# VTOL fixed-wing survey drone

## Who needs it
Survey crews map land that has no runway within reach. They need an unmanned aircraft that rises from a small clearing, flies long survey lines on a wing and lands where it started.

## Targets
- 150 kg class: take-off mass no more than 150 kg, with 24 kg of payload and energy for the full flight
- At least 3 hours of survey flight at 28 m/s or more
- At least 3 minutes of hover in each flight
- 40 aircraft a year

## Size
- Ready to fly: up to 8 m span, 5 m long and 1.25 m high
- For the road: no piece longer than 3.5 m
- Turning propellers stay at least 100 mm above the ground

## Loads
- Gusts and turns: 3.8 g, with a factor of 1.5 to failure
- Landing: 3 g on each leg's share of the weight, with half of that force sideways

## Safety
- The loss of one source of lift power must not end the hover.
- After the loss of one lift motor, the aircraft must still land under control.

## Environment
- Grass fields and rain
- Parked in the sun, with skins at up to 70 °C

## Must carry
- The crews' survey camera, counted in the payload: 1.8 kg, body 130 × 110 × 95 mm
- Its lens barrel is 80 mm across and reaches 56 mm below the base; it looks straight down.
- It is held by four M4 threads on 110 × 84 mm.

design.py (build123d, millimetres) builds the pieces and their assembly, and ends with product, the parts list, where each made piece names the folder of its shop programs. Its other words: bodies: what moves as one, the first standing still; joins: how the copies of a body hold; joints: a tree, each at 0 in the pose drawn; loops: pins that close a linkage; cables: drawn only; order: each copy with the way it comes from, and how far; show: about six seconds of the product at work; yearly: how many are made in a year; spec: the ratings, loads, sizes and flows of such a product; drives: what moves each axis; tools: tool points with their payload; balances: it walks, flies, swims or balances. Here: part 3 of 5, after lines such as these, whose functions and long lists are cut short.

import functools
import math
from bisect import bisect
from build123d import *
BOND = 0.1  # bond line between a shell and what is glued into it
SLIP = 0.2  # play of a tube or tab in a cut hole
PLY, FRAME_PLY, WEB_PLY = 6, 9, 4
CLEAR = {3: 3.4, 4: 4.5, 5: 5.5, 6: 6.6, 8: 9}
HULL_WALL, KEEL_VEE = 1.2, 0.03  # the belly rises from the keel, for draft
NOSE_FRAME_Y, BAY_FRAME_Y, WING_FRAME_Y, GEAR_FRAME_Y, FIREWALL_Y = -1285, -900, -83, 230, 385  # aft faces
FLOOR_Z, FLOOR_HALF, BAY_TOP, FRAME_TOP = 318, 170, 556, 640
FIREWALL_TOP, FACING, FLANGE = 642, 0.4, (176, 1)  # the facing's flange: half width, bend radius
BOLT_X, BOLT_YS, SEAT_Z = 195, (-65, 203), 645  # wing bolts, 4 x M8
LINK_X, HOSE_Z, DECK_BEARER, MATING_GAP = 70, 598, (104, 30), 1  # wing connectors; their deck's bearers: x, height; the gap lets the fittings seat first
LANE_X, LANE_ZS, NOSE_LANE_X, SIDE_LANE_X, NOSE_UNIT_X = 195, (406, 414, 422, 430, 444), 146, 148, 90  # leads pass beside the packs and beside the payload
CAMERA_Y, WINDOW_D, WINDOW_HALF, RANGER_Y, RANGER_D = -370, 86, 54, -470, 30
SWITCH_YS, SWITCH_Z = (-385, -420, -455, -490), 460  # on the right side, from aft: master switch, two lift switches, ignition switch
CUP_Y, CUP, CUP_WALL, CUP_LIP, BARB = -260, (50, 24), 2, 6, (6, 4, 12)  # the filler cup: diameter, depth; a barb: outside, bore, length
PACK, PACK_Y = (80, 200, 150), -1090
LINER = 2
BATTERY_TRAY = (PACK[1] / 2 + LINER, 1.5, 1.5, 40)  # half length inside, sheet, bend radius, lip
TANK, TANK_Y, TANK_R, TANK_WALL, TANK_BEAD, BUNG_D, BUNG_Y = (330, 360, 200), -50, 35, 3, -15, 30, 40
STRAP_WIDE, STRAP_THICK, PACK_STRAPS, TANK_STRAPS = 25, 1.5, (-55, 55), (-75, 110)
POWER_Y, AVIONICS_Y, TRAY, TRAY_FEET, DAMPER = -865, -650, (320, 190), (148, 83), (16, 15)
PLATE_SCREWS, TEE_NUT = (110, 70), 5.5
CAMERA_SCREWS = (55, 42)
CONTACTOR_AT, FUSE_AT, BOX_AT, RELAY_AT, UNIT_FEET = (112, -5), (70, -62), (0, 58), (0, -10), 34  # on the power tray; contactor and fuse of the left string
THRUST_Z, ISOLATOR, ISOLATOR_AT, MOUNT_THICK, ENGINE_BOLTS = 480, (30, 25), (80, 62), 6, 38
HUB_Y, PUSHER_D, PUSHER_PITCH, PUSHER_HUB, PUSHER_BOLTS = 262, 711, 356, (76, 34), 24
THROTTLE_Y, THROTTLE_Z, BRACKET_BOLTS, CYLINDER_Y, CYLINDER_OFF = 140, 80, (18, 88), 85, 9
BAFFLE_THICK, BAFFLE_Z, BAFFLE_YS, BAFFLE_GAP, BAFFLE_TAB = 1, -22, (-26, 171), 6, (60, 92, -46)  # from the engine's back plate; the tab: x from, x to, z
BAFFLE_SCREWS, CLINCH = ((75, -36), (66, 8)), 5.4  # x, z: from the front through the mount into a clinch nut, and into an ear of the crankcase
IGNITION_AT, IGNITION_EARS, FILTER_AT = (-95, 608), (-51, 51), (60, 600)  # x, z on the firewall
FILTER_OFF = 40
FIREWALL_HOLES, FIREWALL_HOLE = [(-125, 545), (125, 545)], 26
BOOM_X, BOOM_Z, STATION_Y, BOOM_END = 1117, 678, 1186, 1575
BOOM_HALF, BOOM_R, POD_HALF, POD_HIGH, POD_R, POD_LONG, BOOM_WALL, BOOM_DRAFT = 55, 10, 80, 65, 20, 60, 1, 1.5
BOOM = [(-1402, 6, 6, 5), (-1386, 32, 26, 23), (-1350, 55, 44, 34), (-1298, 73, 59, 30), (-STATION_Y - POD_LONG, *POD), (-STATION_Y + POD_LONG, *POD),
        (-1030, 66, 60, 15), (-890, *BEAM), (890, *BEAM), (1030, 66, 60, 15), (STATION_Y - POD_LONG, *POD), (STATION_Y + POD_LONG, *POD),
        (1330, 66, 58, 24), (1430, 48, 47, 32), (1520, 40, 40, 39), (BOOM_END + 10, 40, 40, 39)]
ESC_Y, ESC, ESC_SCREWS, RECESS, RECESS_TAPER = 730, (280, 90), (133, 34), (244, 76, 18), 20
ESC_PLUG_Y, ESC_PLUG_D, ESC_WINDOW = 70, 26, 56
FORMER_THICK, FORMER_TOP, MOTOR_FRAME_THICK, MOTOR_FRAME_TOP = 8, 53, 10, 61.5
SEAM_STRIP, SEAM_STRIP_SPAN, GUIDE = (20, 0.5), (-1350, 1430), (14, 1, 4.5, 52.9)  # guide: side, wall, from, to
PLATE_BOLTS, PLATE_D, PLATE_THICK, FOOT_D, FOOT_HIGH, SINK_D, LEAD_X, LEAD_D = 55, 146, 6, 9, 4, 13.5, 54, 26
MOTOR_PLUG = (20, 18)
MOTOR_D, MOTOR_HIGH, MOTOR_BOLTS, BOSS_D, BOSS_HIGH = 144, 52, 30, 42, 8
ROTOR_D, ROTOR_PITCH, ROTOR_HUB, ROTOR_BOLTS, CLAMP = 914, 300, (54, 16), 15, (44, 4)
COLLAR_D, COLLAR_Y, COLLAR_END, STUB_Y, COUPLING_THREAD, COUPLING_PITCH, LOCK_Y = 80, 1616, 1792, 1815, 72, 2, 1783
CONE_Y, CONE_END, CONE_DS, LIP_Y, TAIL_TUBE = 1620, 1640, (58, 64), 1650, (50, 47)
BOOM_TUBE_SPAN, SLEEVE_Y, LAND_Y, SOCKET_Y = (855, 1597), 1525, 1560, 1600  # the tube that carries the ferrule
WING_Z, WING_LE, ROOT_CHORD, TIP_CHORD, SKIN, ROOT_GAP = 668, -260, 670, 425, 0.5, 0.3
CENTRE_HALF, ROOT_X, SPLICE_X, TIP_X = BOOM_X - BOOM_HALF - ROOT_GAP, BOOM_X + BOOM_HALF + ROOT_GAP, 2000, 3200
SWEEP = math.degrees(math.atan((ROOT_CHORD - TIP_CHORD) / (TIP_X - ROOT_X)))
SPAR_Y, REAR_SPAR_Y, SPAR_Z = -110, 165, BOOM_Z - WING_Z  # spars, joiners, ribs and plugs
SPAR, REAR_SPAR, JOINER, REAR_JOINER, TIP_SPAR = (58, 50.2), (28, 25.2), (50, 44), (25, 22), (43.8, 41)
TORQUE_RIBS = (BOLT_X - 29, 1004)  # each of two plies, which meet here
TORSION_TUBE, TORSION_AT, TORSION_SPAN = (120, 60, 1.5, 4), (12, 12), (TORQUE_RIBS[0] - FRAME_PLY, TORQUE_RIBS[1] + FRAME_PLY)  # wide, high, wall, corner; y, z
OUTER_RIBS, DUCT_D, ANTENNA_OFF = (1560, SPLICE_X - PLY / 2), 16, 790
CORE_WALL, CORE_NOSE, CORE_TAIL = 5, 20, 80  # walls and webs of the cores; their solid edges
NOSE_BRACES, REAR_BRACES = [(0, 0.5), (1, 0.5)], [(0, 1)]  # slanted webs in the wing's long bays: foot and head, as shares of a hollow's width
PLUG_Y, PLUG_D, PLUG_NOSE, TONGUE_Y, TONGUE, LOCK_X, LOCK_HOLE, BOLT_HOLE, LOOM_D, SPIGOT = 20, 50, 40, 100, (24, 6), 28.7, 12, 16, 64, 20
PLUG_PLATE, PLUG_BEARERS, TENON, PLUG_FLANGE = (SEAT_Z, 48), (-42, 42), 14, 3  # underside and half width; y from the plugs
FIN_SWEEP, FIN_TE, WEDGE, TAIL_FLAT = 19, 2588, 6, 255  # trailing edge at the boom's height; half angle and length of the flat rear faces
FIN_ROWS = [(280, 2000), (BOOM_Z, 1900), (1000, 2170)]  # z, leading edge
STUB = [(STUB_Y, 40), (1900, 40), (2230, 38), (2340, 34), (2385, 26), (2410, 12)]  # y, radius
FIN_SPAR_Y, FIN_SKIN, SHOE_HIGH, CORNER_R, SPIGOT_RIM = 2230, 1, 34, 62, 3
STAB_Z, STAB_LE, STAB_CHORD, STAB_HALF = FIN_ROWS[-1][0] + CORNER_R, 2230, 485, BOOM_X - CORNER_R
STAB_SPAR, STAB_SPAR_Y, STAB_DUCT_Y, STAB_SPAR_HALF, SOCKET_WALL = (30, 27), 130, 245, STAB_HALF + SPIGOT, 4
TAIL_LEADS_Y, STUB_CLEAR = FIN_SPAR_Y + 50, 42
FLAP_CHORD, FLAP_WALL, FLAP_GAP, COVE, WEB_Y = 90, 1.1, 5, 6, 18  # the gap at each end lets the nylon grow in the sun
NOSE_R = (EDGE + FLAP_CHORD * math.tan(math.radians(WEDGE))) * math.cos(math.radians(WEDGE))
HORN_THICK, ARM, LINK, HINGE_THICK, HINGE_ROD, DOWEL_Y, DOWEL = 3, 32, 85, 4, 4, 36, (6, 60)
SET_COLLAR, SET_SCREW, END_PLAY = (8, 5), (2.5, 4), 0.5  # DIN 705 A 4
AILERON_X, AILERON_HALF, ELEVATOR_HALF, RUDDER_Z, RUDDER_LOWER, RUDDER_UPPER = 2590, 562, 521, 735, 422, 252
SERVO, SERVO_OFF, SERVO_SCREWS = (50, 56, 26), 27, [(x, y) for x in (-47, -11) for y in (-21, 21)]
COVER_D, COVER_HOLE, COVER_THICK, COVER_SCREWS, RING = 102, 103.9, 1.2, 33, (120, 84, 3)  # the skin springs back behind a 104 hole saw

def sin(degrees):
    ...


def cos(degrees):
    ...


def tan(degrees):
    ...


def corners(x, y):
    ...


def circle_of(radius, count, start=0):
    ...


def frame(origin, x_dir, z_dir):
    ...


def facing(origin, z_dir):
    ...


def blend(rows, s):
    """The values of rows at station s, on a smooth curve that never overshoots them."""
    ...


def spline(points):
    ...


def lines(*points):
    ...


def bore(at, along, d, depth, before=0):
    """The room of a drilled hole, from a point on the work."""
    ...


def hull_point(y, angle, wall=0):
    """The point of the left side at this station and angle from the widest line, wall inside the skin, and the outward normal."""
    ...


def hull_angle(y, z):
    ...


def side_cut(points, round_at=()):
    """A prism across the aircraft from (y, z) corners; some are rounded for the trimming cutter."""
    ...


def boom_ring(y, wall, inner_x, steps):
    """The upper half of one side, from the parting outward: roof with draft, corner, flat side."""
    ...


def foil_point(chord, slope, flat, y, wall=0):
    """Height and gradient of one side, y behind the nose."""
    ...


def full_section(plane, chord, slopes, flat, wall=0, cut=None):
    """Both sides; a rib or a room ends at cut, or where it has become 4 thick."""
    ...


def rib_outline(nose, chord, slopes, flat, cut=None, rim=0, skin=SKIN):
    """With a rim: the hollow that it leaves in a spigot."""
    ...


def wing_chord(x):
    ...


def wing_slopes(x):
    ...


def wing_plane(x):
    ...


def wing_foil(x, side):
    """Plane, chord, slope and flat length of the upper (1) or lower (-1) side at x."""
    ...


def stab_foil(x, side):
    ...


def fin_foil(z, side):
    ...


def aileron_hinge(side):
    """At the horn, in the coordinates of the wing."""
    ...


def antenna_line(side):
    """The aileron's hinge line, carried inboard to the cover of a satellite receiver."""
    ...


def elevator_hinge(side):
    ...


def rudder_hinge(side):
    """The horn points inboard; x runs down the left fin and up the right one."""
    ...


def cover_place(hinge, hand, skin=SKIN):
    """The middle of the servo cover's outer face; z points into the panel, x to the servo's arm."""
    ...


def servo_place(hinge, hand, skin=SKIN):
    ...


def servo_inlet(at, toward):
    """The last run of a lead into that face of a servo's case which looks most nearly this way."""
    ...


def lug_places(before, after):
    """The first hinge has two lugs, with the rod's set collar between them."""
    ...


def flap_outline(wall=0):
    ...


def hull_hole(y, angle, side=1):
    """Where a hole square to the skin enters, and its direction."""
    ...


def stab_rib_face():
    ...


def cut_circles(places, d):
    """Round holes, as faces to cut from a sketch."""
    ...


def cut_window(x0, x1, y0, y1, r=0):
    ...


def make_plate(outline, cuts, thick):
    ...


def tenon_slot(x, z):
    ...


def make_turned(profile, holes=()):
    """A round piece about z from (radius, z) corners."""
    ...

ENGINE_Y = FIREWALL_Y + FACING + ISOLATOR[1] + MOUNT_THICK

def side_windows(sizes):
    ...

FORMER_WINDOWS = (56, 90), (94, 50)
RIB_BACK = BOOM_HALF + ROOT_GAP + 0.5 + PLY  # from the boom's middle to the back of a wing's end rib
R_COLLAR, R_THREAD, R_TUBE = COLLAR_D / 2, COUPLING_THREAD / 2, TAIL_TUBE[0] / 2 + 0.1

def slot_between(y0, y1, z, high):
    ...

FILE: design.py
def make_rib(x, spars, cuts, thick=PLY):
    """x: the rib's face toward the tip; spars: the diameters that pass through it."""
    holes = [hole for y, d in zip((SPAR_Y, REAR_SPAR_Y), spars) for hole in cut_circles([(y, SPAR_Z)], d + SLIP)]
    return make_plate(rib_outline(WING_LE, wing_chord(x), wing_slopes(x), wing_chord(x) / 2), holes + cuts, thick)


def end_rib_cuts():
    return [*cut_circles([(PLUG_Y, SPAR_Z)], PLUG_D + SLIP), slot_between(-225, -152, 10, 34), *cut_circles([(-42, 14)], 44), slot_between(200, 280, 7, 18),
            cut_window(TONGUE_Y - (TONGUE[0] + SLIP) / 2, TONGUE_Y + (TONGUE[0] + SLIP) / 2, SPAR_Z - (TONGUE[1] + SLIP) / 2, SPAR_Z + (TONGUE[1] + SLIP) / 2)]


def torsion_section(more):
    """The outside of the torsion tube, grown by this much."""
    (wide, high, _, r), (y, z) = TORSION_TUBE, TORSION_AT
    return cut_window(y - wide / 2 - more, y + wide / 2 + more, z - high / 2 - more, z + high / 2 + more, r + more)


def make_torsion_tube():
    """Brings a boom's pitching moment to the fuselage: 28 kN m a radian, so that 470 N m twist the centre wing by 1 degree."""
    return make_plate(torsion_section(0), [torsion_section(-TORSION_TUBE[2])], TORSION_SPAN[1] - TORSION_SPAN[0])


def make_torque_rib():
    """Ties both spars to the torsion tube."""
    return make_rib(0, (SPAR[0], REAR_SPAR[0]), [slot_between(-232, -160, 10, 34), torsion_section(BOND), slot_between(200, 262, 7, 20)], thick=FRAME_PLY)


PLUG_PLATE_TOP, PLUG_BEARER_HIGH = PLUG_PLATE[0] + PLY - WING_Z, 36


def make_diaphragm():
    """Keeps an end of the torsion tube square; the looms pass through it."""
    tenons = [tenon_slot(PLUG_Y + y, PLUG_PLATE_TOP + PLUG_BEARER_HIGH / 2) for y in PLUG_BEARERS]
    return make_plate(torsion_section(-TORSION_TUBE[2] - BOND), [cut_window(PLUG_Y - 30, PLUG_Y + 30, SPAR_Z - 18, SPAR_Z + 18, 10), *tenons], FRAME_PLY)


def make_bearer(x0, x1, high):
    """Stands on edge between two frames, with a tenon in each."""
    with BuildPart() as bearer:
        with BuildSketch():
            add([cut_window(x0, x1, 0, high), cut_window(x0 - FRAME_PLY, x1 + FRAME_PLY, (high - TENON) / 2, (high + TENON) / 2)])
        extrude(amount=PLY, dir=(0, 0, 1))
    return bearer.part


def make_plug_bearer():
    return make_bearer(-TORSION_SPAN[0], TORSION_SPAN[0], PLUG_BEARER_HIGH)


def make_plug_plate():
    """Holds the centre wing's two plugs, which mate as the wing is lowered."""
    outline = cut_window(-TORSION_SPAN[0] + BOND, TORSION_SPAN[0] - BOND, PLUG_Y - PLUG_PLATE[1], PLUG_Y + PLUG_PLATE[1])
    return make_plate(outline, [*cut_circles([(s * LINK_X, PLUG_Y) for s in (1, -1)], PLUG_D + SLIP), *cut_circles([(0, PLUG_Y)], 56)], PLY)


def make_centre_end_rib():
    return make_rib(0, (SPAR[0], REAR_SPAR[0]), end_rib_cuts())


def make_root_rib():
    return make_rib(BOOM_X + RIB_BACK, (JOINER[0], REAR_JOINER[0]), end_rib_cuts())


def make_joiner_rib():
    return make_rib(OUTER_RIBS[0] + PLY, (JOINER[0], REAR_JOINER[0]), [slot_between(-225, -150, 10, 32), slot_between(-70, 110, 12, 36)])


def make_splice_rib():
    return make_rib(OUTER_RIBS[1] + PLY, JOINER[:1], [slot_between(-225, -150, 9, 30), slot_between(-70, 90, 10, 32)])


def web_front(x):
    """Where the core ends at x, ahead of the aileron's web."""
    return WING_LE + wing_chord(x) - (FLAP_CHORD + WEB_Y + WEB_PLY + 1) / cos(SWEEP)


def duct(a, b):
    a, b = Vector(a), Vector(b)
    return bore(a, b - a, DUCT_D, (b - a).length + DUCT_D / 2, DUCT_D / 2)


def pocket(hinge):
    """The room behind a cover, right through the core."""
    half = RING[0] / 2 + 2
    return Solid.make_box(2 * half, 2 * half + 10, 140).moved(cover_place(hinge, 1) * Pos(-half, -half, -30))


def spar_holes(*diameters):
    return [bore((-TIP_X, y, SPAR_Z), (1, 0, 0), d + SLIP, 2 * TIP_X) for y, d in zip((SPAR_Y, REAR_SPAR_Y), diameters)]


def wall_point(foil_at, s, y, side):
    """On the inside of a core's upper (1) or lower (-1) wall, y behind the nose."""
    plane, *shape = foil_at(s, side)
    return plane.from_local_coords((y, side * foil_point(*shape, y, SKIN + BOND + CORE_WALL)[0]))


def cell(foil_at, s, y0, y1):
    """The section of one hollow in a core, from y0 to y1 behind the nose."""
    top, bottom = ([wall_point(foil_at, s, y0 + (y1 - y0) * k / 4, side) for k in range(5)] for side in (1, -1))
    return Wire([spline(top), *lines(top[-1], bottom[-1]), spline(bottom[::-1]), *lines(bottom[0], top[0])])


def brace(foil_at, s, y0, y1, shares):
    """The section of a slanted web across that hollow; it takes the air load to the spar without bending the walls."""
    foot, head = (wall_point(foil_at, s, y0 + (y1 - y0) * share, side) for share, side in zip(shares, (-1, 1)))
    plane = Plane(origin=(foot + head) / 2, x_dir=head - foot, z_dir=foil_at(s, 1)[0].z_dir)
    return Wire.make_rect((head - foot).length + 2 * CORE_WALL, CORE_WALL, plane)


def hollows(foil_at, span, limits, count, braces=()):
    """A row of hollows with webs between them, right through a core; limits gives the row's front and rear at each place."""
    def ends(s, k):
        front, rear = limits(s)
        pitch = (rear - front + CORE_WALL) / count
        return front + k * pitch, front + (k + 1) * pitch - CORE_WALL

    def through(section, k, past, *more):
        return Solid.make_loft([section(foil_at, s, *ends(s, k), *more) for s in (span[0] - past, span[1] + past)], ruled=True)

    rooms = [through(cell, k, 1) for k in range(count)]
    if braces:
        rooms = [part for k, room in enumerate(rooms) for part in room.cut(*(through(brace, k, 2, shares) for shares in braces)).solids()]
    return rooms


def beside(y, wide, side):
    """Where a hollow ends ahead of (-1) or behind (1) a tube of the wing, from the nose."""
    return y - WING_LE + side * (wide / 2 + CORE_WALL)


def nose_hollow(span, spar, braces=()):
    return hollows(wing_foil, span, lambda x: (CORE_NOSE, beside(SPAR_Y, spar, -1)), 1, braces)


def rear_hollows(span, front, rear_spar, count):
    """From front to the rear spar, and behind it."""
    return [*hollows(wing_foil, span, lambda x: (front, beside(REAR_SPAR_Y, rear_spar, -1)), count),
            *hollows(wing_foil, span, lambda x: (beside(REAR_SPAR_Y, rear_spar, 1), wing_chord(x) - CORE_TAIL), 2)]


def make_core(sections, cuts):
    with BuildPart() as core:
        add(Solid.make_loft(sections, ruled=True))
        for cut in cuts:
            add(cut, mode=Mode.SUBTRACT)
    return core.part


def wing_sections(span, flap=False):
    return [full_section(wing_plane(x), wing_chord(x), wing_slopes(x), wing_chord(x) / 2, SKIN + BOND, flap and web_front(x) - WING_LE) for x in span]


def make_middle_core():
    """Fills the flat rear half between the inner torque ribs."""
    half = TORSION_SPAN[0] - BOND
    front = side_cut([(WING_LE - 10, -60), (WING_LE + ROOT_CHORD / 2, -60), (WING_LE + ROOT_CHORD / 2, 80), (WING_LE - 10, 80)])
    return make_core(wing_sections((-half, half)), [front, *spar_holes(SPAR[0], REAR_SPAR[0]), *rear_hollows((-half, half), ROOT_CHORD / 2 + CORE_WALL, REAR_SPAR[0], 1)])


CENTRE_CORE_SPAN = (BOLT_X + 19, TORQUE_RIBS[1] - FRAME_PLY - BOND)


def make_centre_core():
    tube = Solid.extrude(torsion_section(BOND), (0, 0, BOOM_X)).moved(frame((0, 0, 0), (0, 1, 0), (1, 0, 0)))
    rooms = [*nose_hollow(CENTRE_CORE_SPAN, SPAR[0], NOSE_BRACES), *rear_hollows(CENTRE_CORE_SPAN, beside(TORSION_AT[0], TORSION_TUBE[0], 1), REAR_SPAR[0], 1)]
    return make_core(wing_sections(CENTRE_CORE_SPAN), [tube, *spar_holes(SPAR[0], REAR_SPAR[0]), *rooms])


def wing_duct():
    return duct((BOOM_X, PLUG_Y, SPAR_Z), (OUTER_RIBS[1] + PLY, PLUG_Y, SPAR_Z))


def antenna_lead(side):
    """From the joiner rib to the side of the receiver."""
    return [Vector(side * OUTER_RIBS[0], PLUG_Y + 3, SPAR_Z), *((cover_place(antenna_line(side), side) * Pos(x, 0, COVER_THICK + 12)).position for x in (-56, -GNSS[0] / 2))]


@functools.cache
def make_root_core_left():
    span = BOOM_X + RIB_BACK + PLUG_BACK + 2, OUTER_RIBS[0] - BOND
    rooms = [*nose_hollow(span, JOINER[0]), *rear_hollows(span, beside(SPAR_Y, JOINER[0], 1), REAR_JOINER[0], 3)]
    return make_core(wing_sections(span), [*spar_holes(JOINER[0], REAR_JOINER[0]), *rooms])


@functools.cache
def make_antenna_core_left():
    span = OUTER_RIBS[0] + PLY + BOND, OUTER_RIBS[1] - BOND
    rooms = [*nose_hollow(span, JOINER[0]), *hollows(wing_foil, span, lambda x: (beside(SPAR_Y, JOINER[0], 1), wing_chord(x) - CORE_TAIL), 4)]
    return make_core(wing_sections(span), [*rooms, wing_duct(), duct(*antenna_lead(1)[:2]), pocket(antenna_line(1)), *spar_holes(JOINER[0])])


@functools.cache
def make_tip_core_left():
    lead = duct((OUTER_RIBS[1], PLUG_Y, SPAR_Z), servo_inlet(servo_place(aileron_hinge(1), 1), (-1, 0, 0))[0])
    span = OUTER_RIBS[1] + PLY + BOND, TIP_X - SPIGOT - 1
    rooms = [*nose_hollow(span, TIP_SPAR[0], NOSE_BRACES), *hollows(wing_foil, span, lambda x: (beside(SPAR_Y, TIP_SPAR[0], 1), web_front(x) - WING_LE - CORE_WALL), 3, REAR_BRACES)]
    return make_core(wing_sections(span, flap=True), [*rooms, lead, pocket(aileron_hinge(1)), *spar_holes(TIP_SPAR[0])])


@functools.cache
def make_stabiliser_core_left():
    span, cut, off = (PLY / 2 + BOND, STAB_HALF - SPIGOT - 1), STAB_CHORD - FLAP_CHORD - WEB_Y - WEB_PLY - BOND, STAB_SPAR[0] / 2 + CORE_WALL
    sections = [full_section(stab_foil(x, 1)[0], STAB_CHORD, [tan(WEDGE)] * 2, TAIL_FLAT, SKIN + BOND, cut) for x in span]
    rooms = [*hollows(stab_foil, span, lambda x: (CORE_NOSE, STAB_SPAR_Y - off), 1), *hollows(stab_foil, span, lambda x: (STAB_SPAR_Y + off, cut - CORE_WALL), 3)]
    return make_core(sections, [*rooms, bore((0, STAB_SPAR_Y, 0), (1, 0, 0), STAB_SPAR[0] + SLIP, STAB_HALF), pocket(elevator_hinge(1))])


def mirrored(core):
    return mirror(core, Plane.YZ)


def fin_leads(side):
    """From the end of the tail tube to the rudder's servo, and to the top of the fin."""
    rudder = servo_inlet(servo_place(rudder_hinge(side), side, FIN_SKIN), (0, -1, 0))
    return [[Vector(0, TAIL_LEADS_Y, BOOM_Z - 4), *rudder], [Vector(0, TAIL_LEADS_Y, BOOM_Z + 4), Vector(0, STAB_LE + STAB_DUCT_Y, FIN_ROWS[-1][0])]]


def make_fin_core(upper, rear):
    """A fin has four: above and below the stub, ahead of the spar and behind it."""
    zs, line = [z for z, _ in FIN_ROWS[upper:upper + 2]], rudder_hinge(1)
    z0, z1 = (BOOM_Z + STUB_CLEAR, zs[1] - SPIGOT - 2) if upper else (zs[0] + SPIGOT + 2, BOOM_Z - STUB_CLEAR)
    y0, y1 = (FIN_SPAR_Y + BOND, 3000) if rear else (STUB_Y, FIN_SPAR_Y - PLY - BOND)

    def limits(z):
        plane, chord, *_ = fin_foil(z, 1)
        web = chord - (FLAP_CHORD + WEB_Y + WEB_PLY) / cos(FIN_SWEEP)
        return (y0 - plane.origin.Y + CORE_WALL, web - CORE_WALL) if rear else (CORE_NOSE, y1 - plane.origin.Y - CORE_WALL)

    with BuildPart() as core:
        add(Solid.make_loft([full_section(plane, chord, (slope, slope), flat, FIN_SKIN + BOND, chord - FLAP_CHORD) for plane, chord, slope, flat in (fin_foil(z, 1) for z in zs)], ruled=True))
        with Locations((0, (y0 + y1) / 2, (z0 + z1) / 2)):
            Box(200, y1 - y0, z1 - z0, mode=Mode.INTERSECT)
        add(hollows(fin_foil, (z0, z1), limits, 3), mode=Mode.SUBTRACT)
        if rear:
            with Locations(line * Pos(0, 100 - WEB_Y - WEB_PLY - BOND, 0)):
                Box(2000, 200, 200, mode=Mode.SUBTRACT)
        if rear and upper:
            for cut in (pocket(line), *(duct(*lead[:2]) for lead in fin_leads(1))):
                add(cut, mode=Mode.SUBTRACT)
    return core.part


WING_FITTING_THICK, BOLT_SEAT = 20, 12
REAR_RING, TUBE_COLLAR, ARM_HOLE = 20, 3.5, ((-54, 1), 40)  # the rear fitting: radius round the spar, wall round the torsion tube, lightening hole


def make_wing_fitting(spar_y, bolt_y, d, ring):
    """A ring bonded on a spar, with a foot that stands on the fuselage fitting; the origin is the spar's centre."""
    reach, foot = bolt_y - spar_y, SEAT_Z - BOOM_Z
    with BuildPart() as fitting:
        with BuildSketch():
            Circle(ring)
            add([cut_window(0, reach, -min(ring, 24) + 2, BOLT_SEAT - SPAR_Z), cut_window(reach - 12, reach + 12, foot, BOLT_SEAT - SPAR_Z)])
            fillet([v for v in vertices() if 0 < v.X < reach - 11 and v.Y > foot + 1 and abs(v.Y) > 1], 3.5)
            Circle((d + SLIP) / 2, mode=Mode.SUBTRACT)
        extrude(amount=WING_FITTING_THICK, dir=(0, 0, 1))
        add(bore((reach, foot, WING_FITTING_THICK / 2), (0, 1, 0), CLEAR[8], 36, 1), mode=Mode.SUBTRACT)
    return fitting.part


def make_main_wing_fitting():
    return make_wing_fitting(SPAR_Y, BOLT_YS[0], SPAR[0], 32.5)


def tube_collar(more):
    """The torsion tube's section, grown by this much, from the rear spar's centre."""
    return torsion_section(more).moved(Pos(-REAR_SPAR_Y, -SPAR_Z))


def make_rear_wing_fitting():
    """An arm runs on to a collar bonded round the torsion tube, so that the wing bolt does not twist the thin rear spar."""
    collar, (hole_at, hole_d) = tube_collar(BOND + TUBE_COLLAR), ARM_HOLE
    box = collar.bounding_box()
    root = box.max.X - TORSION_TUBE[3] - BOND - TUBE_COLLAR
    with BuildPart() as fitting:
        add(make_wing_fitting(REAR_SPAR_Y, BOLT_YS[1], REAR_SPAR[0], REAR_RING))
        with BuildSketch():
            add(collar)
            Polygon((0, REAR_RING), (root, box.max.Y), (root, box.min.Y), (0, -REAR_RING), align=None)
            add([tube_collar(BOND), *cut_circles([hole_at], hole_d), *cut_circles([(0, 0)], REAR_SPAR[0] + SLIP)], mode=Mode.SUBTRACT)
        extrude(amount=WING_FITTING_THICK, dir=(0, 0, 1))
    return fitting.part


def make_stabiliser_rib():
    return make_plate(stab_rib_face(), [], PLY)


def make_fin_spar():
    """The fin's cross section, with a hole for the tail tube."""
    def half_width(y, z):
        plane, chord, slope, flat = fin_foil(z, 1)
        return foil_point(chord, slope, flat, y - plane.origin.Y, FIN_SKIN + BOND)[0]

    def stretch(z0, z1):
        side = [(min(half_width(y, z) for y in (FIN_SPAR_Y - PLY, FIN_SPAR_Y)), z) for z in (z0 + (z1 - z0) * k / 8 for k in range(9))]
        other = [(-x, z) for x, z in side[::-1]]
        return Face(Wire([spline(side), *lines(side[-1], other[0]), spline(other), *lines(other[-1], side[0])]))

    with BuildPart() as spar:
        with BuildSketch():
            add([stretch(FIN_ROWS[0][0] + SPIGOT + 2, BOOM_Z - 5), stretch(BOOM_Z + 5, FIN_ROWS[-1][0] - SPIGOT - 2)])
            with Locations((0, BOOM_Z)):
                Circle(blend(STUB, FIN_SPAR_Y)[0] - FIN_SKIN - BOND)
                Circle(R_TUBE, mode=Mode.SUBTRACT)
            with Locations((0, 470), (0, 840)):
                SlotOverall(180, 24, rotation=90, mode=Mode.SUBTRACT)
        extrude(amount=PLY, dir=(0, 0, 1))
    return spar.part


LUG_TAB = 8


def make_web(x0, x1, hinges, skin=SKIN):
    """Closes the panel ahead of a control surface, and carries its hinge lugs in slots."""
    slots = [cut_window(x - (HINGE_THICK + SLIP) / 2, x + (HINGE_THICK + SLIP) / 2, -(LUG_TAB + SLIP) / 2, (LUG_TAB + SLIP) / 2) for x in hinges]
    half = (NOSE_R + WEB_Y * sin(WEDGE) - skin - BOND) / cos(WEDGE)
    return make_plate(cut_window(x0, x1, -half, half), slots, WEB_PLY)


def make_aileron_web():
    half = AILERON_HALF + FLAP_GAP + HORN_THICK
    return make_web(-half, half, lug_places(AILERON_HALF, AILERON_HALF))


def elevator_hinges():
    return [elevator_hinge(s).position.X + x for s in (-1, 1) for x in lug_places(ELEVATOR_HALF, ELEVATOR_HALF)]


def make_elevator_web():
    return make_web(-STAB_HALF + 1, STAB_HALF - 1, elevator_hinges())


def make_rudder_web():
    return make_web(-RUDDER_UPPER - FLAP_GAP - HORN_THICK, RUDDER_LOWER + FLAP_GAP + 18, lug_places(RUDDER_UPPER, RUDDER_LOWER), FIN_SKIN)


def make_hinge_lug():
    """Drawn about the hinge's axis, x aft."""
    with BuildPart() as lug:
        with BuildSketch():
            Circle(5.5)
            Polygon((0, 5.5), (-WEB_Y, 8), (-WEB_Y, LUG_TAB / 2), (-WEB_Y - WEB_PLY, LUG_TAB / 2), (-WEB_Y - WEB_PLY, -LUG_TAB / 2), (-WEB_Y, -LUG_TAB / 2), (-WEB_Y, -8), (0, -5.5), align=None)
            Circle((HINGE_ROD + 0.1) / 2, mode=Mode.SUBTRACT)
        extrude(amount=HINGE_THICK)
    return lug.part


HORN_EYE = (ARM * sin(WEDGE), -ARM * cos(WEDGE))


def make_horn():
    """The rib between the two segments of a control surface, with the eye for its pushrod."""
    x, y = HORN_EYE
    with BuildPart() as horn:
        with BuildSketch():
            add(flap_outline())
            Polygon((8, -5), (x - 4.9, y + 1), (x + 3.2, y - 3.8), (38, -5), align=None)
            with Locations(HORN_EYE):
                Circle(5.2)
            add([*cut_circles([(0, 0)], HINGE_ROD + SLIP), *cut_circles([(DOWEL_Y, 0)], DOWEL[0] + SLIP), *cut_circles([HORN_EYE], 3)], mode=Mode.SUBTRACT)
        extrude(amount=HORN_THICK, dir=(0, 0, 1))
    return horn.part


def make_hinge_rod(length):
    with BuildPart() as rod:
        Cylinder(HINGE_ROD / 2, length + HORN_THICK, align=(Align.CENTER, Align.CENTER, Align.MIN))
    return rod.part


def make_aileron_rod():
    return make_hinge_rod(2 * AILERON_HALF)


def make_elevator_rod():
    return make_hinge_rod(2 * ELEVATOR_HALF)


def make_rudder_rod():
    return make_hinge_rod(RUDDER_LOWER + RUDDER_UPPER)


def make_servo_ring():
    return make_plate(Face(Wire.make_circle(RING[0] / 2)), [*cut_circles([(0, 0)], RING[1]), *cut_circles(corners(COVER_SCREWS, COVER_SCREWS), 3)], RING[2])


def make_servo_cover():
    """Lies in a hole in the skin and carries the servo, whose arm comes out through the slot."""
    holes = [*cut_circles(corners(COVER_SCREWS, COVER_SCREWS) + [(x + SERVO_OFF, y) for x, y in SERVO_SCREWS], CLEAR[3]), cut_window(SERVO_OFF - 3, SERVO_OFF + 3, -17, 17, 2.5)]
    return make_plate(Face(Wire.make_circle(COVER_D / 2)), holes, COVER_THICK)


def make_antenna_cover():
    """Lies in a hole in the lower skin; it carries a satellite receiver and is its ground plane."""
    return make_plate(Face(Wire.make_circle(COVER_D / 2)), cut_circles(corners(COVER_SCREWS, COVER_SCREWS), CLEAR[3]), COVER_THICK)


# ---------------------------------------------------------------- bought units, modelled to their sizes

UP = (Align.CENTER, Align.CENTER, Align.MIN)
DOWN = (Align.CENTER, Align.CENTER, Align.MAX)


def make_motor_base():
    with BuildPart() as base:
        Cylinder(66, 8, align=UP)
        Cylinder(37, 13, align=UP)
        Cylinder(23.5, 40, align=UP)
        with Locations((LEAD_X, 0, 0)):  # the plug of its three phases, drawn mated
            Cylinder(MOTOR_PLUG[0] / 2, MOTOR_PLUG[1], align=DOWN)
        with PolarLocations(52, 3, 90, 270):
            Cylinder(10, 8, align=UP, mode=Mode.SUBTRACT)
        Cylinder(17.5, 40, align=UP, mode=Mode.SUBTRACT)
        with Locations((0, 0, 16)):
            Cylinder(17.5, 14, align=UP)
            Cylinder(15, 14, align=UP, mode=Mode.SUBTRACT)
        add([bore((x, y, 0), (0, 0, 1), 6, 11) for x, y in circle_of(MOTOR_BOLTS, 4, 45)], mode=Mode.SUBTRACT)
    return base.part


def make_motor_stator():
    """A stack of 30 on a hub of 25."""
    with BuildPart() as stator:
        with BuildSketch(Plane.XY.offset(11)):
            Circle(61)
            Circle(38, mode=Mode.SUBTRACT)
            with PolarLocations(53, 24):
                Rectangle(20, 2.5, mode=Mode.SUBTRACT)
        extrude(amount=30)
        with BuildSketch(Plane.XY.offset(14)):
            Circle(38)
            Circle(23.5, mode=Mode.SUBTRACT)
        extrude(amount=25)
    return stator.part


def make_motor_bearing():
    """6003, sealed."""
    return make_tube(35, 17, 10)


def make_motor_bell():
    r, top, boss = MOTOR_D / 2, MOTOR_HIGH, MOTOR_HIGH + BOSS_HIGH
    profile = [(0, 2), (11, 2), (11, 5.95), (8.47, 5.95), (8.47, 40.05), (11, 40.05), (11, 43), (62, 43), (62, 9), (r, 9), (r, top - 5), (r - 3, top - 3),
               (BOSS_D / 2, top), (BOSS_D / 2, boss), (4.95, boss), (4.95, boss + 10), (0, boss + 10)]
    return make_turned(profile, [*(bore((x, y, boss), (0, 0, -1), 5, 13) for x, y in circle_of(ROTOR_BOLTS, 4, 45)), *(bore((x, y, 41), (0, 0, 1), 22, 13) for x, y in circle_of(46, 6))])


def make_propeller(d, pitch, hub, bolts, bolt_d, spigot, hand):
    """Two blades on a hub that stands on z = 0; hand 1 thrusts upward when it turns anticlockwise."""
    r, high = d / 2, hub[1]
    rows = [(0.035, 34, 0.75 * high), (0.09, 40, 0.65 * high), (0.17, 66, 0.5 * high), (0.28, 90, 8), (0.5, 80, 6), (0.7, 62, 4.5), (0.88, 42, 3), (1, 14, 1.4)]  # share of the radius, chord, thickness
    sections = []
    for share in (rows[0][0] + (1 - rows[0][0]) * k / 16 for k in range(17)):
        chord, thick = blend(rows, share)
        twist = math.degrees(math.atan(pitch / (2 * math.pi * share * r))) * min(1, share / 0.27) ** 1.8
        back = 0.1 * min(1, share / 0.3) ** 2
        nose, upper, tail, lower = (Vector(share * r, hand * (u * cos(twist) - v * sin(twist)), high / 2 + u * sin(twist) + v * cos(twist))
                                    for u, v in ((chord * (0.5 - back), 0), (-chord * back, 0.6 * thick), (-chord * (0.5 + back), 0), (-chord * back, -0.4 * thick)))
        sections.append(Wire([spline([nose, upper, tail]), spline([tail, lower, nose])]))
    blade = Solid.make_loft(sections)
    with BuildPart() as propeller:
        Cylinder(hub[0] / 2, high, align=UP, rotation=(0, 0, 90))
        add([blade, blade.rotate(Axis.Z, 180)])
        add([bore((x, y, 0), (0, 0, 1), size, high, 1) for x, y, size in ((0, 0, spigot), *((*p, bolt_d) for p in bolts))], mode=Mode.SUBTRACT)
    return propeller.part


def make_rotor_ccw():
    return make_propeller(ROTOR_D, ROTOR_PITCH, ROTOR_HUB, circle_of(ROTOR_BOLTS, 4, 45), CLEAR[5], 10, 1)


def make_rotor_cw():
    return make_propeller(ROTOR_D, ROTOR_PITCH, ROTOR_HUB, circle_of(ROTOR_BOLTS, 4, 45), CLEAR[5], 10, -1)


def make_pusher():
    return make_propeller(PUSHER_D, PUSHER_PITCH, PUSHER_HUB, circle_of(PUSHER_BOLTS, 6), CLEAR[6], 12, 1)


ESC_FLANGE, ESC_DEEP = 3, 36


def make_speed_controller():
    """A finned lid on a flange; the case lies in the boom's pocket. x aft, z out."""
    long, high = ESC
    with BuildPart() as unit:
        with BuildSketch():
            RectangleRounded(long - 12, high, 5)
            with Locations(*corners(*ESC_SCREWS)):
                Circle(7)
        extrude(amount=ESC_FLANGE)
        with BuildSketch():  # relieved over the pocket's rim
            RectangleRounded(RECESS[0] + 7, RECESS[1] + 7, 15)
            RectangleRounded(RECESS[0] - 18, RECESS[1] - 18, 8, mode=Mode.SUBTRACT)
        extrude(amount=1.2, mode=Mode.SUBTRACT)
        with Locations((84, 0, ESC_FLANGE)):
            Box(80, high - 8, 5, align=UP)
        with Locations(*[(x, 0, ESC_FLANGE) for x in range(-116, 40, 29)]):
            Box(14, high - 4, 8, align=UP)
        with BuildSketch():
            RectangleRounded(RECESS[0] - 18, RECESS[1] - 18, 8)
        extrude(amount=2 - RECESS[2])
        with Locations((-ESC_PLUG_Y, 0, 0), (ESC_PLUG_Y, 0, 0)):  # angled plugs for supply and bus, and for the phases; drawn mated
            Cylinder(ESC_PLUG_D / 2, ESC_DEEP, align=DOWN)
        with Locations(*corners(*ESC_SCREWS)):
            Hole(CLEAR[4] / 2)
    return unit.part


def make_servo_case():
    """Lies on its side: x along the output shaft, whose arm is at x = 0."""
    long, wide, thick = SERVO
    with BuildPart() as case:
        with Locations((-4 - long / 2, 0, 0)):
            Box(long, wide, thick)
        chamfer(case.edges().filter_by(Axis.X), 2)
        add([bore((-4, 0, 0), (-1, 0, 0), 8.06, 14), *(bore((x, y, -thick / 2), (0, 0, 1), 3, 7) for x, y in SERVO_SCREWS)], mode=Mode.SUBTRACT)
    return case.part


def make_servo_output():
    with BuildPart() as output:
        with BuildSketch(Plane.YZ.offset(-HORN_THICK / 2)):
            Circle(7.5)
            Polygon((-6, 0), (-4.5, -ARM), (4.5, -ARM), (6, 0), align=None)
            with Locations((0, -ARM)):
                Circle(4.6)
                Circle(1.5, mode=Mode.SUBTRACT)
        extrude(amount=HORN_THICK)
        add([bore((0, 0, 0), (-1, 0, 0), 8, 17.9), bore((0, 0, 0), (-1, 0, 0), 12, 3.9)])
    return output.part


BALL_LONG = 8
ROD_LONG = math.hypot(LINK, SKIN + BOND + SERVO[2] / 2 - NOSE_R)


def make_link_ball():
    with BuildPart() as ball:
        Cylinder(2.6, BALL_LONG)
        Sphere(4)
        Hole(1.55)
    return ball.part


def make_pushrod():
    """An M3 turnbuckle between two ball sockets."""
    with BuildPart() as rod:
        add([bore((0, 0, 0), (1, 0, 0), 3, ROD_LONG), bore((4, 0, 0), (1, 0, 0), 5, 16), bore((ROD_LONG - 4, 0, 0), (-1, 0, 0), 5, 16)])
        with Locations((0, 0, 0), (ROD_LONG, 0, 0)):
            Cylinder(6, 4)
            Sphere(4.06, mode=Mode.SUBTRACT)
    return rod.part

def make_engine():
    """A flat twin, y aft from its back plate: crankcase, finned cylinders, plugs, silencers, carburettor and generator stator."""
    with BuildPart() as engine:
        with Locations((0, 9, 0)):
            Box(100, 18, 100)
        add([bore((0, 0, 0), (0, 1, 0), 96, 160), bore((0, 0, 0), (0, 1, 0), 60, 180), bore((0, 180, 0), (0, 1, 0), 96, 18)])
        add([bore((0, THROTTLE_Y, 30), (0, 0, 1), 36, 72), bore((0, THROTTLE_Y, 96), (0, 0, 1), 44, 10)])
        for s in (1, -1):
            y = CYLINDER_Y + CYLINDER_OFF * s
            add([bore((0, y, 0), (s, 0, 0), 66, 146), bore((0, y, 0), (s, 0, 0), 20, 168), *(bore((s * x, y, 0), (s, 0, 0), 104, 3) for x in range(62, 146, 10))])
            add([bore((s * 80, y, 0), (0, 0, -1), 27, 80), bore((s * 80, 22, -82), (0, 1, 0), 50, 130), bore((s * 80, 136, -82), (0, 1, -1), 20, 70)])
            add(bore((s * 80, 146, -92), (0, 1, -1), 16, 70), mode=Mode.SUBTRACT)
        with Locations((0, BAFFLE_YS[1] - 4, BAFFLE_SCREWS[1][1])):  # ears for the baffles
            Box(2 * BAFFLE_SCREWS[1][0] + 14, 8, 14)
        add([bore((s * BAFFLE_SCREWS[1][0], BAFFLE_YS[1], BAFFLE_SCREWS[1][1]), (0, -1, 0), 4, 8) for s in (1, -1)], mode=Mode.SUBTRACT)
        add([bore((0, 30, 0), (0, 1, 0), 20.06, 170), bore((0, 60, 0), (0, 1, 0), 80, 50), bore((-12, THROTTLE_Y, THROTTLE_Z), (1, 0, 0), 6.06, 32)], mode=Mode.SUBTRACT)
        add([bore((x, 0, z), (0, 1, 0), 8, 16) for x, z in corners(ENGINE_BOLTS, ENGINE_BOLTS)], mode=Mode.SUBTRACT)
    return engine.part


def make_crankshaft():
    """With its webs, the generator's rotor and the propeller hub; z aft."""
    profile = [(0, 32), (10, 32), (10, 60.1), (38, 60.1), (38, 78), (10, 78), (10, 92), (38, 92), (38, 109.9), (10, 109.9), (10, 200), (50, 200), (50, 180), (55, 180), (55, 206),
               (24, 210), (24, HUB_Y - 22), (35, HUB_Y - 18), (35, HUB_Y), (5.95, HUB_Y), (5.95, HUB_Y + 20), (0, HUB_Y + 20)]
    return make_turned(profile, [bore((x, y, HUB_Y), (0, 0, -1), 6, 15) for x, y in circle_of(PUSHER_BOLTS, 6)])


def make_throttle_lever():
    with BuildPart() as lever:
        with BuildSketch(Plane.YZ.offset(-HORN_THICK / 2)):
            with Locations((0, ARM / 2)):
                SlotCenterToCenter(ARM, 10, rotation=90)
            with Locations((0, ARM)):
                Circle(1.5, mode=Mode.SUBTRACT)
        extrude(amount=HORN_THICK)
        add(bore((0, 0, 0), (-1, 0, 0), 6, SERVO_OFF + 11.9))
    return lever.part


def make_tube(outer, inner, length, lead_in=0):
    with BuildPart() as tube:
        with BuildSketch():
            Circle(outer / 2)
            if inner:
                Circle(inner / 2, mode=Mode.SUBTRACT)
        extrude(amount=length)
        if lead_in:
            chamfer(tube.edges().filter_by(GeomType.CIRCLE).group_by(SortBy.RADIUS)[-1], lead_in)
    return tube.part


def make_case(size, pegs=(), holes=()):
    """A boxed unit that stands on z = 0; pegs (x, y, z, diameter, height) are terminals, lenses and aerials."""
    with BuildPart() as case:
        Box(*size, align=UP)
        fillet(case.edges().filter_by(Axis.Z), min(5, size[1] / 5))
        for x, y, z, d, high in pegs:
            add(bore((x, y, z), (0, 0, 1), d, high))
        for x, y in holes:
            add(bore((x, y, 0), (0, 0, 1), 4, 8), mode=Mode.SUBTRACT)
    return case.part


UNIT_HOLES = [(-UNIT_FEET, 0), (UNIT_FEET, 0)]
PACK_POLES, PACK_PLUG = (85, 20), (22, 20)  # plus, minus; their plugs are drawn mated


def make_lift_pack():
    with BuildPart() as pack:
        add(make_case(PACK, [(0, y, PACK[2], *PACK_PLUG) for y in PACK_POLES]))
        chamfer(pack.edges().group_by(Axis.Z)[0], 2)
    return pack.part


def make_tray_liner():
    half, t, r, lip = BATTERY_TRAY
    with BuildPart() as liner:
        with BuildSketch(Plane.YZ):
            outer = cut_window(-half, half, t, lip)
            add(outer.fillet_2d(r + 0.5, outer.vertices().group_by(Axis.Y)[0]))
            add(cut_window(LINER - half, half - LINER, t + LINER, lip + 10), mode=Mode.SUBTRACT)
        extrude(amount=2 * PACK[0], both=True)
    return liner.part


def make_contactor():
    return make_case((84, 56, 10), [(0, 0, 0, 54, 58), (-14, 0, 58, 14, 10), (14, 0, 58, 14, 10)], UNIT_HOLES)


def make_string_fuse():
    return make_case((100, 28, 26), [(-36, 0, 26, 14, 10), (36, 0, 26, 14, 10)], UNIT_HOLES)


BOX, BOX_POLES, BOX_OUTLETS = (150, 60, 34), [(62, 14), (62, -14)], (34.5, 11.5)  # the left half: its string's plus and minus; each outlet serves two drives


def make_fuse_box():
    return make_case(BOX, [*((s * x, y, BOX[2], 14, 10) for x, y in BOX_POLES for s in (1, -1)), *((s * x, 0, BOX[2], 20, 14) for x in BOX_OUTLETS for s in (1, -1))], UNIT_HOLES)


def make_camera():
    return make_case((130, 110, 95), [(0, 0, -56, 80, 56)], corners(*CAMERA_SCREWS))


def make_isolator():
    d, high = ISOLATOR
    return make_turned([(3, 0), (d / 2, 0), (d / 2, high), (3, high), (3, high - 10), (0, high - 10), (0, 10), (3, 10)])


def make_damper():
    d, high = DAMPER
    return make_turned([(0, -5), (2, -5), (2, 0), (d / 2, 0), (d / 2, high), (2, high), (2, high - 8), (0, high - 8)])


PLUG_BACK, SOCKET_BACK, SOCKET_WIDE, GNSS = 34, 30, 58, (50, 18)


def make_boom_plug():
    """Keyed and self-aligning; its flange lies behind a rib or under the plug plate, z points to the socket."""
    r, nose = PLUG_D / 2, PLUG_NOSE / 2
    with BuildPart() as plug:
        add(make_turned([(0, -PLUG_BACK), (r, -PLUG_BACK), (r, -PLUG_FLANGE), (r + 5, -PLUG_FLANGE), (r + 5, 0), (r, 0), (r, PLY), (nose, PLY), (nose, 24), (nose - 2, 26), (0, 26)]))
        with Locations((0, nose, PLY)):
            Box(4, 3, 17, align=UP)
    return plug.part


def make_boom_socket():
    """Its back shell lies behind a plate, z points away from the plug."""
    with BuildPart() as socket:
        Box(SOCKET_WIDE, SOCKET_WIDE, SOCKET_BACK, align=UP)
        fillet(socket.edges().filter_by(Axis.Z), 4)
        Cylinder(PLUG_D / 2, PLY, align=DOWN)
        with Locations((0, 0, -PLY)):
            Cylinder(PLUG_NOSE / 2 + 0.15, 20, align=UP, mode=Mode.SUBTRACT)
            Box(4.4, PLUG_NOSE + 3.6, 18, align=UP, mode=Mode.SUBTRACT)
    return socket.part


def make_tail_socket():
    keyway = Solid.make_box(3.4, 13.2, 14, Plane(origin=(-1.7, 0, 1608)))
    return make_turned([(0, SOCKET_Y + BOND), (27.9, SOCKET_Y + BOND), (27.9, CONE_Y - 0.5), (11.15, CONE_Y - 0.5), (11.15, 1606), (0, 1606)], [keyway])


def make_tail_plug():
    with BuildPart() as plug:
        add(make_turned([(0, 1607), (10, 1607), (11, 1608), (11, CONE_Y + 2), (23.4, CONE_Y + 2), (23.4, CONE_Y + 14), (0, CONE_Y + 14)]))
        with Locations((0, 11, 1609)):  # key
            Box(3, 4, 13, align=UP)
    return plug.part


def make_foot(d, wall):
    with BuildPart() as foot:
        Cylinder(d / 2, d / 2, align=DOWN)
        fillet(foot.edges().sort_by(Axis.Z)[0], d / 2 - 0.5)
        Cylinder(d / 2 - wall + 0.8, 18, align=UP)  # its ribs are squeezed in the tube
    return foot.part


def make_strap(half, top, r):
    """Webbing round a load and the floor under it, drawn with its buckle."""
    with BuildPart() as strap:
        with BuildSketch(Plane.XZ):
            for more, mode in ((STRAP_THICK, Mode.ADD), (0, Mode.SUBTRACT)):
                loop = cut_window(-half - more, half + more, FLOOR_Z - more, top + more)
                add(loop.fillet_2d(r + more, loop.vertices().group_by(Axis.Y)[-1]) if r + more else loop, mode=mode)
        extrude(amount=STRAP_WIDE / 2, both=True)
        with Locations((80, 0, top + STRAP_THICK)):
            Box(40, STRAP_WIDE, 8, align=UP)
    return strap.part


TANK_PIPES = [(0, 7, 203), (-6, -4, 40), (6, -4, 22)]  # x, y and length of pick-up, filler and vent


def make_tank_bung():
    """Closes the tank's one opening and carries three pipes and the level probe; between pipes and rim its rubber is squeezed by 14 %."""
    r = BUNG_D / 2 + 0.8
    with BuildPart() as bung:
        add(make_turned([(0, -8), (r - 2, -8), (r, -5), (r, 0), (20, 0), (20, 5), (0, 5)]))
        add([bore((x, y, 13), (0, 0, -1), 6, long) for x, y, long in TANK_PIPES] + [bore((0, 0, 0), (0, 0, -1), 4, 180)])
        add([bore((x, y, 13), (0, 0, -1), 4, long) for x, y, long in TANK_PIPES], mode=Mode.SUBTRACT)
    return bung.part


NIPPLE_BACK = 22


def make_bulkhead_nipple():
    """Its flange lies outside the skin; z points out."""
    return make_turned([(2, 2), (6, 2), (7, 1), (7, 0), (4, 0), (4, -9), (3, -9), (3, -NIPPLE_BACK), (2, -NIPPLE_BACK)])


def make_fuel_filter():
    """In its stand-off clip, whose foot is at z = 0."""
    with BuildPart() as fuel_filter:
        Box(30, 24, 3, align=UP)
        Box(16, 10, FILTER_OFF, align=UP)
        with Locations((0, 0, FILTER_OFF)):
            Cylinder(11, 40, rotation=(0, 90, 0))
            Cylinder(3, 56, rotation=(0, 90, 0))
    return fuel_filter.part


def make_ignition_module():
    with BuildPart() as module:
        with BuildSketch():
            SlotCenterToCenter(2 * IGNITION_EARS[1], 14)
            with Locations(*[(x, 0) for x in IGNITION_EARS]):
                Circle(CLEAR[4] / 2, mode=Mode.SUBTRACT)
        extrude(amount=2)
        add(make_case((90, 56, 26)))
    return module.part


def make_square_tube(side, wall, length):
    with BuildPart() as tube:
        with BuildSketch():
            RectangleRounded(side, side, 1)
            Rectangle(side - 2 * wall, side - 2 * wall, mode=Mode.SUBTRACT)
        extrude(amount=length)
    return tube.part


def make_seam_strip():
    """Backs the seam in a boom's roof or floor; it is bonded into the first half, and the second is bonded on to it."""
    (wide, thick), (y0, y1) = SEAM_STRIP, SEAM_STRIP_SPAN
    rows = [y0, *(row[0] for row in BOOM if y0 < row[0] < y1), y1]
    roof = lambda y, down: (y, boom_ring(y, BOOM_WALL + BOND, wide / 2, 2)[0].Z - down)
    with BuildPart() as strip:
        with BuildSketch(Plane.YZ):
            with BuildLine():
                for down in (0, thick):
                    for a, b in zip(rows, rows[1:]):
                        Spline(*(roof(a + (b - a) * k / 6, down) for k in range(7)))
                for y in (y0, y1):
                    Line(roof(y, 0), roof(y, thick))
            make_face()
        extrude(amount=wide / 2, both=True)
    return strip.part


def make_blanking_plug(d):
    """Keeps the rain out of a screw's hole; its ribs are squeezed."""
    return make_turned([(0, -5), (d / 2 - 0.5, -5), (d / 2 + 0.2, -4), (d / 2 + 0.2, 0), (d / 2 + 2, 0), (d / 2 + 2, 0.4), (d / 2, 1), (0, 1)])


def make_switch():
    """Its shoulder lies behind the skin, z points out."""
    with BuildPart() as switch:
        Box(13, 10, 12, align=DOWN)
        with Locations((-4, 0, -12), (4, 0, -12)):
            Box(0.8, 3, 5, align=DOWN)
        add([bore((0, 0, 0), (0, 0, 1), 6, 8), bore((0, 0, 8), (0, 0, 1), 3, 9.5)])
    return switch.part


def make_thin_nut(d, across, high):
    with BuildPart() as nut:
        with BuildSketch():
            RegularPolygon(across / 2, 6, major_radius=False)
            Circle(d / 2, mode=Mode.SUBTRACT)
        extrude(amount=high)
    return nut.part


def make_set_collar():
    with BuildPart() as collar:
        add(make_tube(SET_COLLAR[0], HINGE_ROD, SET_COLLAR[1]))
        add(bore((0, 0, SET_COLLAR[1] / 2), (0, -1, 0), SET_SCREW[0], SET_COLLAR[0]), mode=Mode.SUBTRACT)
    return collar.part


def make_set_screw():
    d, length = SET_SCREW
    with BuildPart() as screw:
        add(make_turned([(0, -length), (d / 2 - 0.3, -length), (d / 2, 0.3 - length), (d / 2, 0), (0, 0)]))
        with BuildSketch():
            RegularPolygon(0.65, 6, major_radius=False)
        extrude(amount=-1.5, mode=Mode.SUBTRACT)
    return screw.part


def make_screw(kind, d, length):
    """ISO 4762 cap, ISO 7380 button or ISO 10642 countersunk screw, with its hexagon socket."""
    r, key = d / 2, {3: 2.5, 4: 3, 5: 4, 6: 5, 8: 6}[d] * (1 if kind == "cap" else 0.8)
    wide, high = {"cap": ({3: 5.5, 4: 7, 5: 8.5, 6: 10, 8: 13}[d] / 2, d), "button": (0.95 * d, 0.55 * d), "countersunk": (1.12 * d, 0)}[kind]
    head = {"cap": [(r, 0), (wide, 0), (wide, high - 0.4), (wide - 0.4, high)], "button": [(r, 0), (wide, 0), (wide, 0.15 * high), (0.8 * wide, 0.62 * high), (0.5 * wide, high)],
            "countersunk": [(r, r - wide), (wide, 0)]}[kind]
    with BuildPart() as screw:
        add(make_turned([(0, -length), (r - 0.4, -length), (r, 0.4 - length), *head, (0, high)]))
        with BuildSketch(Plane.XY.offset(high)):
            RegularPolygon(key / 2, 6, major_radius=False)
        extrude(amount=-0.4 * d, mode=Mode.SUBTRACT)
    return screw.part


def make_tee_nut():
    """Its flange lies behind the plywood; the prongs are not drawn."""
    return make_turned([(2, 1), (7.5, 1), (7.5, 0), (TEE_NUT / 2, 0), (TEE_NUT / 2, 0.2 - PLY), (2, 0.2 - PLY)])


def make_grommet():
    r, deep = FIREWALL_HOLE / 2 + 0.2, FRAME_PLY + FACING
    return make_turned([(r - 2.5, 2), (r + 3, 2), (r + 3, 0), (r, 0), (r, -deep), (r - 2.5, -deep)])


def make_edge_grommet():
    """Lines a window of a boom former, through which the leads pass."""
    window = side_windows(FORMER_WINDOWS).faces().sort_by(Axis.X)[-1]
    with BuildPart() as strip:
        with BuildSketch():
            add(offset(window, -0.05, mode=Mode.PRIVATE))
            add(offset(window, -0.6, mode=Mode.PRIVATE), mode=Mode.SUBTRACT)
        extrude(amount=FORMER_THICK, dir=(0, 0, 1))
    return strip.part


def make_insert(length):
    return make_turned([(2, 0), (2.5, 0), (2.5, -length), (2, -length)])


def make_clinch_nut():
    return make_turned([(2, 2), (3.95, 2), (3.95, 0), (CLINCH / 2, 0), (CLINCH / 2, -0.9), (2, -0.9)])


# ---------------------------------------------------------------- where each copy lies, what holds it, and the order of assembly

# Every screw that goes into metal has a dry polyamide locking patch (DIN 267-28), which does not craze PC as liquid locker would; there is no join for it
# The screws that hold wings, booms and motors also bear on wedge-lock washers (DIN 25201-4), whose pairs are drawn as one
# Spars, sleeves and ribs are bonded with the joiners standing in them as a jig
PLACES, BODIES, JOINS, JOINTS, LOOPS, DRIVES, CABLES = {}, {"airframe": []}, [], [], [], [], []
HANDS, ENDS = {1: "left", -1: "right"}, {-1: "front", 1: "rear"}
X, Y, Z = Vector(1, 0, 0), Vector(0, 1, 0), Vector(0, 0, 1)


def numbers(v):
    return [round(c, 5) for c in v]


def way(at, v=Z):
    """A direction of this place, in the aircraft's axes."""
    return (at * Pos(v)).position - at.position


def copy(piece, at, body="airframe"):
    PLACES.setdefault(piece, []).append(at)
    BODIES.setdefault(body, []).append(name := f"{piece}-{len(PLACES[piece])}")
    return name


def join(how, one, *others):
    JOINS.extend([one, other, how] for other in others)


def put(steps, copies, come_from=None, travel=None):
    steps.append({"put": [copies] if isinstance(copies, str) else list(copies), **({"from": numbers(come_from), "travel": travel} if come_from else {})})


def route(step, *moves):
    """Gives a step its whole way, from its place outward."""
    del step["from"], step["travel"]
    step["path"] = [numbers(move) for move in moves]


def fit(steps, piece, at, come_from=None, travel=None, glued=(), body="airframe"):
    """Places one copy, bonds it to its neighbours and lists its step."""
    name = copy(piece, at, body)
    join("glue", name, *glued)
    put(steps, name, come_from, travel)
    return name


def fit_group(steps, name, inner, come_from, travel):
    steps.append({"group": name, "steps": inner})
    put(steps, "@" + name, come_from, travel)


WASHERS = {"Washer M6": (18, 6.4, 1.6), "Lock washer M5": (9, 5.4, 1.8), "Lock washer M6": (10.8, 6.5, 1.8), "Lock washer M8": (13.5, 8.7, 2.5)}


def fasten(steps, screw, places, body="airframe", washer=None):
    """Screws that all come from one side; a place is the face that each bears on."""
    if washer:
        put(steps, [copy(washer, at, body) for at in places], way(places[0]), 10)
    names = [copy(screw, at * Pos(0, 0, WASHERS[washer][2] if washer else 0), body) for at in places]
    put(steps, names, way(places[0]), int(screw.rpartition("x")[2]) + 2)
    return names


def press_in(steps, piece, places, into):
    names = [copy(piece, at) for at in places]
    join("press", into, *names)
    put(steps, names, way(places[0]), 12)


def hinge(name, on, moves, at, axis, swing=None):
    JOINTS.append({"name": name, "type": "hinge", "on": on, "moves": moves, "at": numbers(at), "axis": numbers(axis), **({"range": [-swing, swing]} if swing else {})})


def upright(aft):
    """A frame's place: its drawing faces forward."""
    return frame((0, aft, 0), X, -Y)


def chordwise(at, x):
    """A rib's place: it fills x to x + its thickness."""
    return at * frame((x, 0, 0), Y, X)


def fit_linkage(steps, name, swing, axis, arm_axis, eyes, out, servo, ratings):
    """The pushrod from a servo's arm to a horn or lever, and the joints of that four-bar."""
    balls = [eye + out * (HORN_THICK + BALL_LONG) / 2 for eye in eyes]
    unit = [copy("Link ball", facing(p, out), body) for p, body in zip(balls, (name + " arm", name))]
    put(steps, [*unit, copy("Pushrod", frame(balls[0], balls[1] - balls[0], out), name + " rod")], out, 12)
    for p, body in zip(balls, (name + " arm", name)):
        fasten(steps, "Button screw M3x12", [facing(p + out * BALL_LONG / 2, out)], body)
    hinge(name, "airframe", name, *axis, swing)
    hinge(name + " servo", "airframe", name + " arm", arm_axis, axis[1])
    hinge(name + " link", name + " arm", name + " rod", balls[0], axis[1])
    LOOPS.append({"between": [name + " rod", name], "at": numbers(balls[1]), "axis": numbers(axis[1])})
    DRIVES.append({"joint": name, "by": servo, **ratings})


def fit_web(steps, name, piece, at, hinges, glued, come_from):
    """A web with its hinge lugs, bonded to the ribs or skin that are there."""
    inner = []
    web = fit(inner, piece, at * Pos(0, -WEB_Y, 0) * upright(0), glued=glued)
    lugs = [copy("Hinge lug", chordwise(at, x - HINGE_THICK / 2)) for x in hinges]
    join("glue", web, *lugs)
    put(inner, lugs, way(at, Y), 15)
    fit_group(steps, name, inner, come_from, 60)
    return web


def fit_ringed_skin(steps, piece, at, covers, come_from, glued):
    """A skin with the rings for its covers; covers: hinge line, hand and the skin's thickness."""
    inner = []
    skin = fit(inner, piece, at, glued=glued)
    for cover in (cover_place(*place) for place in covers):
        fit(inner, "Servo ring", cover * Pos(0, 0, COVER_THICK), way(cover), 20, [skin])
    fit_group(steps, piece.lower(), inner, come_from, 70)
    return skin


def screw_cover(steps, cover):
    fasten(steps, "Button screw M3x6", [cover * facing((x, y, 0), -Z) for x, y in corners(COVER_SCREWS, COVER_SCREWS)])


SERVO_PLACES = {}


def fit_surface(steps, name, at, hand, swing, segments, rod, rod_from, located, skin=SKIN):
    """A control surface on its hinge rod, which a set collar keeps in the lugs; rod, servo and pushrod are changed from outside."""
    (first, before), (second, after) = segments
    along, inner = way(at, X), []
    horn = fit(inner, "Horn", chordwise(at, -HORN_THICK / 2), body=name)
    dowel = fit(inner, "Dowel", at * facing((-DOWEL[1] / 2, DOWEL_Y, 0), X), along, 40, [horn], name)
    fit(inner, first, chordwise(at, -HORN_THICK / 2 - before), -along, 40, [horn, dowel], name)
    fit(inner, second, chordwise(at, HORN_THICK / 2), along, 40, [horn, dowel], name)
    fit_group(steps, name, inner, way(at, Y), 130)
    fit(steps, "Set collar", chordwise(at, located - SET_COLLAR[1] / 2), way(at), 30)
    fit(steps, rod, chordwise(at, -HORN_THICK / 2 - before), along * rod_from, before + after + 240)
    fit(steps, "Set screw M2.5x4", at * facing((located, 0, -HINGE_ROD / 2 - SET_SCREW[1]), -Z), -way(at), 20)
    cover, inner = cover_place(at, hand, skin), []
    servo = SERVO_PLACES[name] = servo_place(at, hand, skin)
    fit(inner, "Servo cover", cover)
    put(inner, unit := [copy("Servo case", servo), copy("Servo output", servo, name + " arm")], way(cover), 40)
    fasten(inner, "Button screw M3x6", [cover * facing((x + SERVO_OFF, y, 0), -Z) for x, y in SERVO_SCREWS])
    fit_group(steps, name + " servo", inner, -way(cover), 45)
    screw_cover(steps, cover)
    eyes = [(servo * Pos(0, 0, -ARM)).position, (at * Pos(0, *HORN_EYE)).position]
    fit_linkage(steps, name, swing, (at.position, along), servo.position, eyes, along * hand, unit, {"rated": 5, "peak": 8, "speed": 300})


FLOOR_TOP = FLOOR_Z + PLY
POWER, AVIONICS = Pos(0, POWER_Y, FLOOR_TOP + DAMPER[1] + 4), Pos(0, AVIONICS_Y, FLOOR_TOP + DAMPER[1] + 2)  # the trays' upper faces
ENGINE = Pos(0, ENGINE_Y, THRUST_Z)
WING = Pos(0, 0, WING_Z)
STAB = Pos(0, STAB_LE, STAB_Z)
PACK_XS = [PACK[0] * (k - 1.5) for k in range(4)]
PACK_TOP = FLOOR_TOP + BATTERY_TRAY[1] + LINER + PACK[2]
UNITS = {"Autopilot": AVIONICS * Pos(115, 45, 0) * Rot(0, 0, 90), "Radio": AVIONICS * Pos(112, -48, 0) * Rot(0, 0, 90), "Airspeed sensor": AVIONICS * Pos(40, -83, 0),
         **{name: frame((s * NOSE_UNIT_X, NOSE_FRAME_Y - FRAME_PLY, 415), Z, -Y) for name, s in (("Backup pack", 1), ("Generator unit", -1))}}  # ahead, to balance the tail
FILLER = frame(hull_hole(CUP_Y, hull_angle(CUP_Y, SWITCH_Z), -1)[0] - X * BOND, -Y, -X)
IGNITION, FILTER = (frame((x, FIREWALL_Y + FACING, z), X, Y) for x, z in (IGNITION_AT, FILTER_AT))


def lug_place(y, angle, side, lying, bond=BOND):
    p, inward = hull_hole(y, angle, side)
    return frame(p + inward * (HULL_WALL + bond), lying - inward * lying.dot(inward), -inward)


def window_seat():
    """The height of the belly's inside under the window's edges."""
    belly = (hull_point(CAMERA_Y, -90 + k / 20, HULL_WALL + BOND)[0] for k in range(600))
    return next(p.Z for p in belly if p.X > WINDOW_HALF)
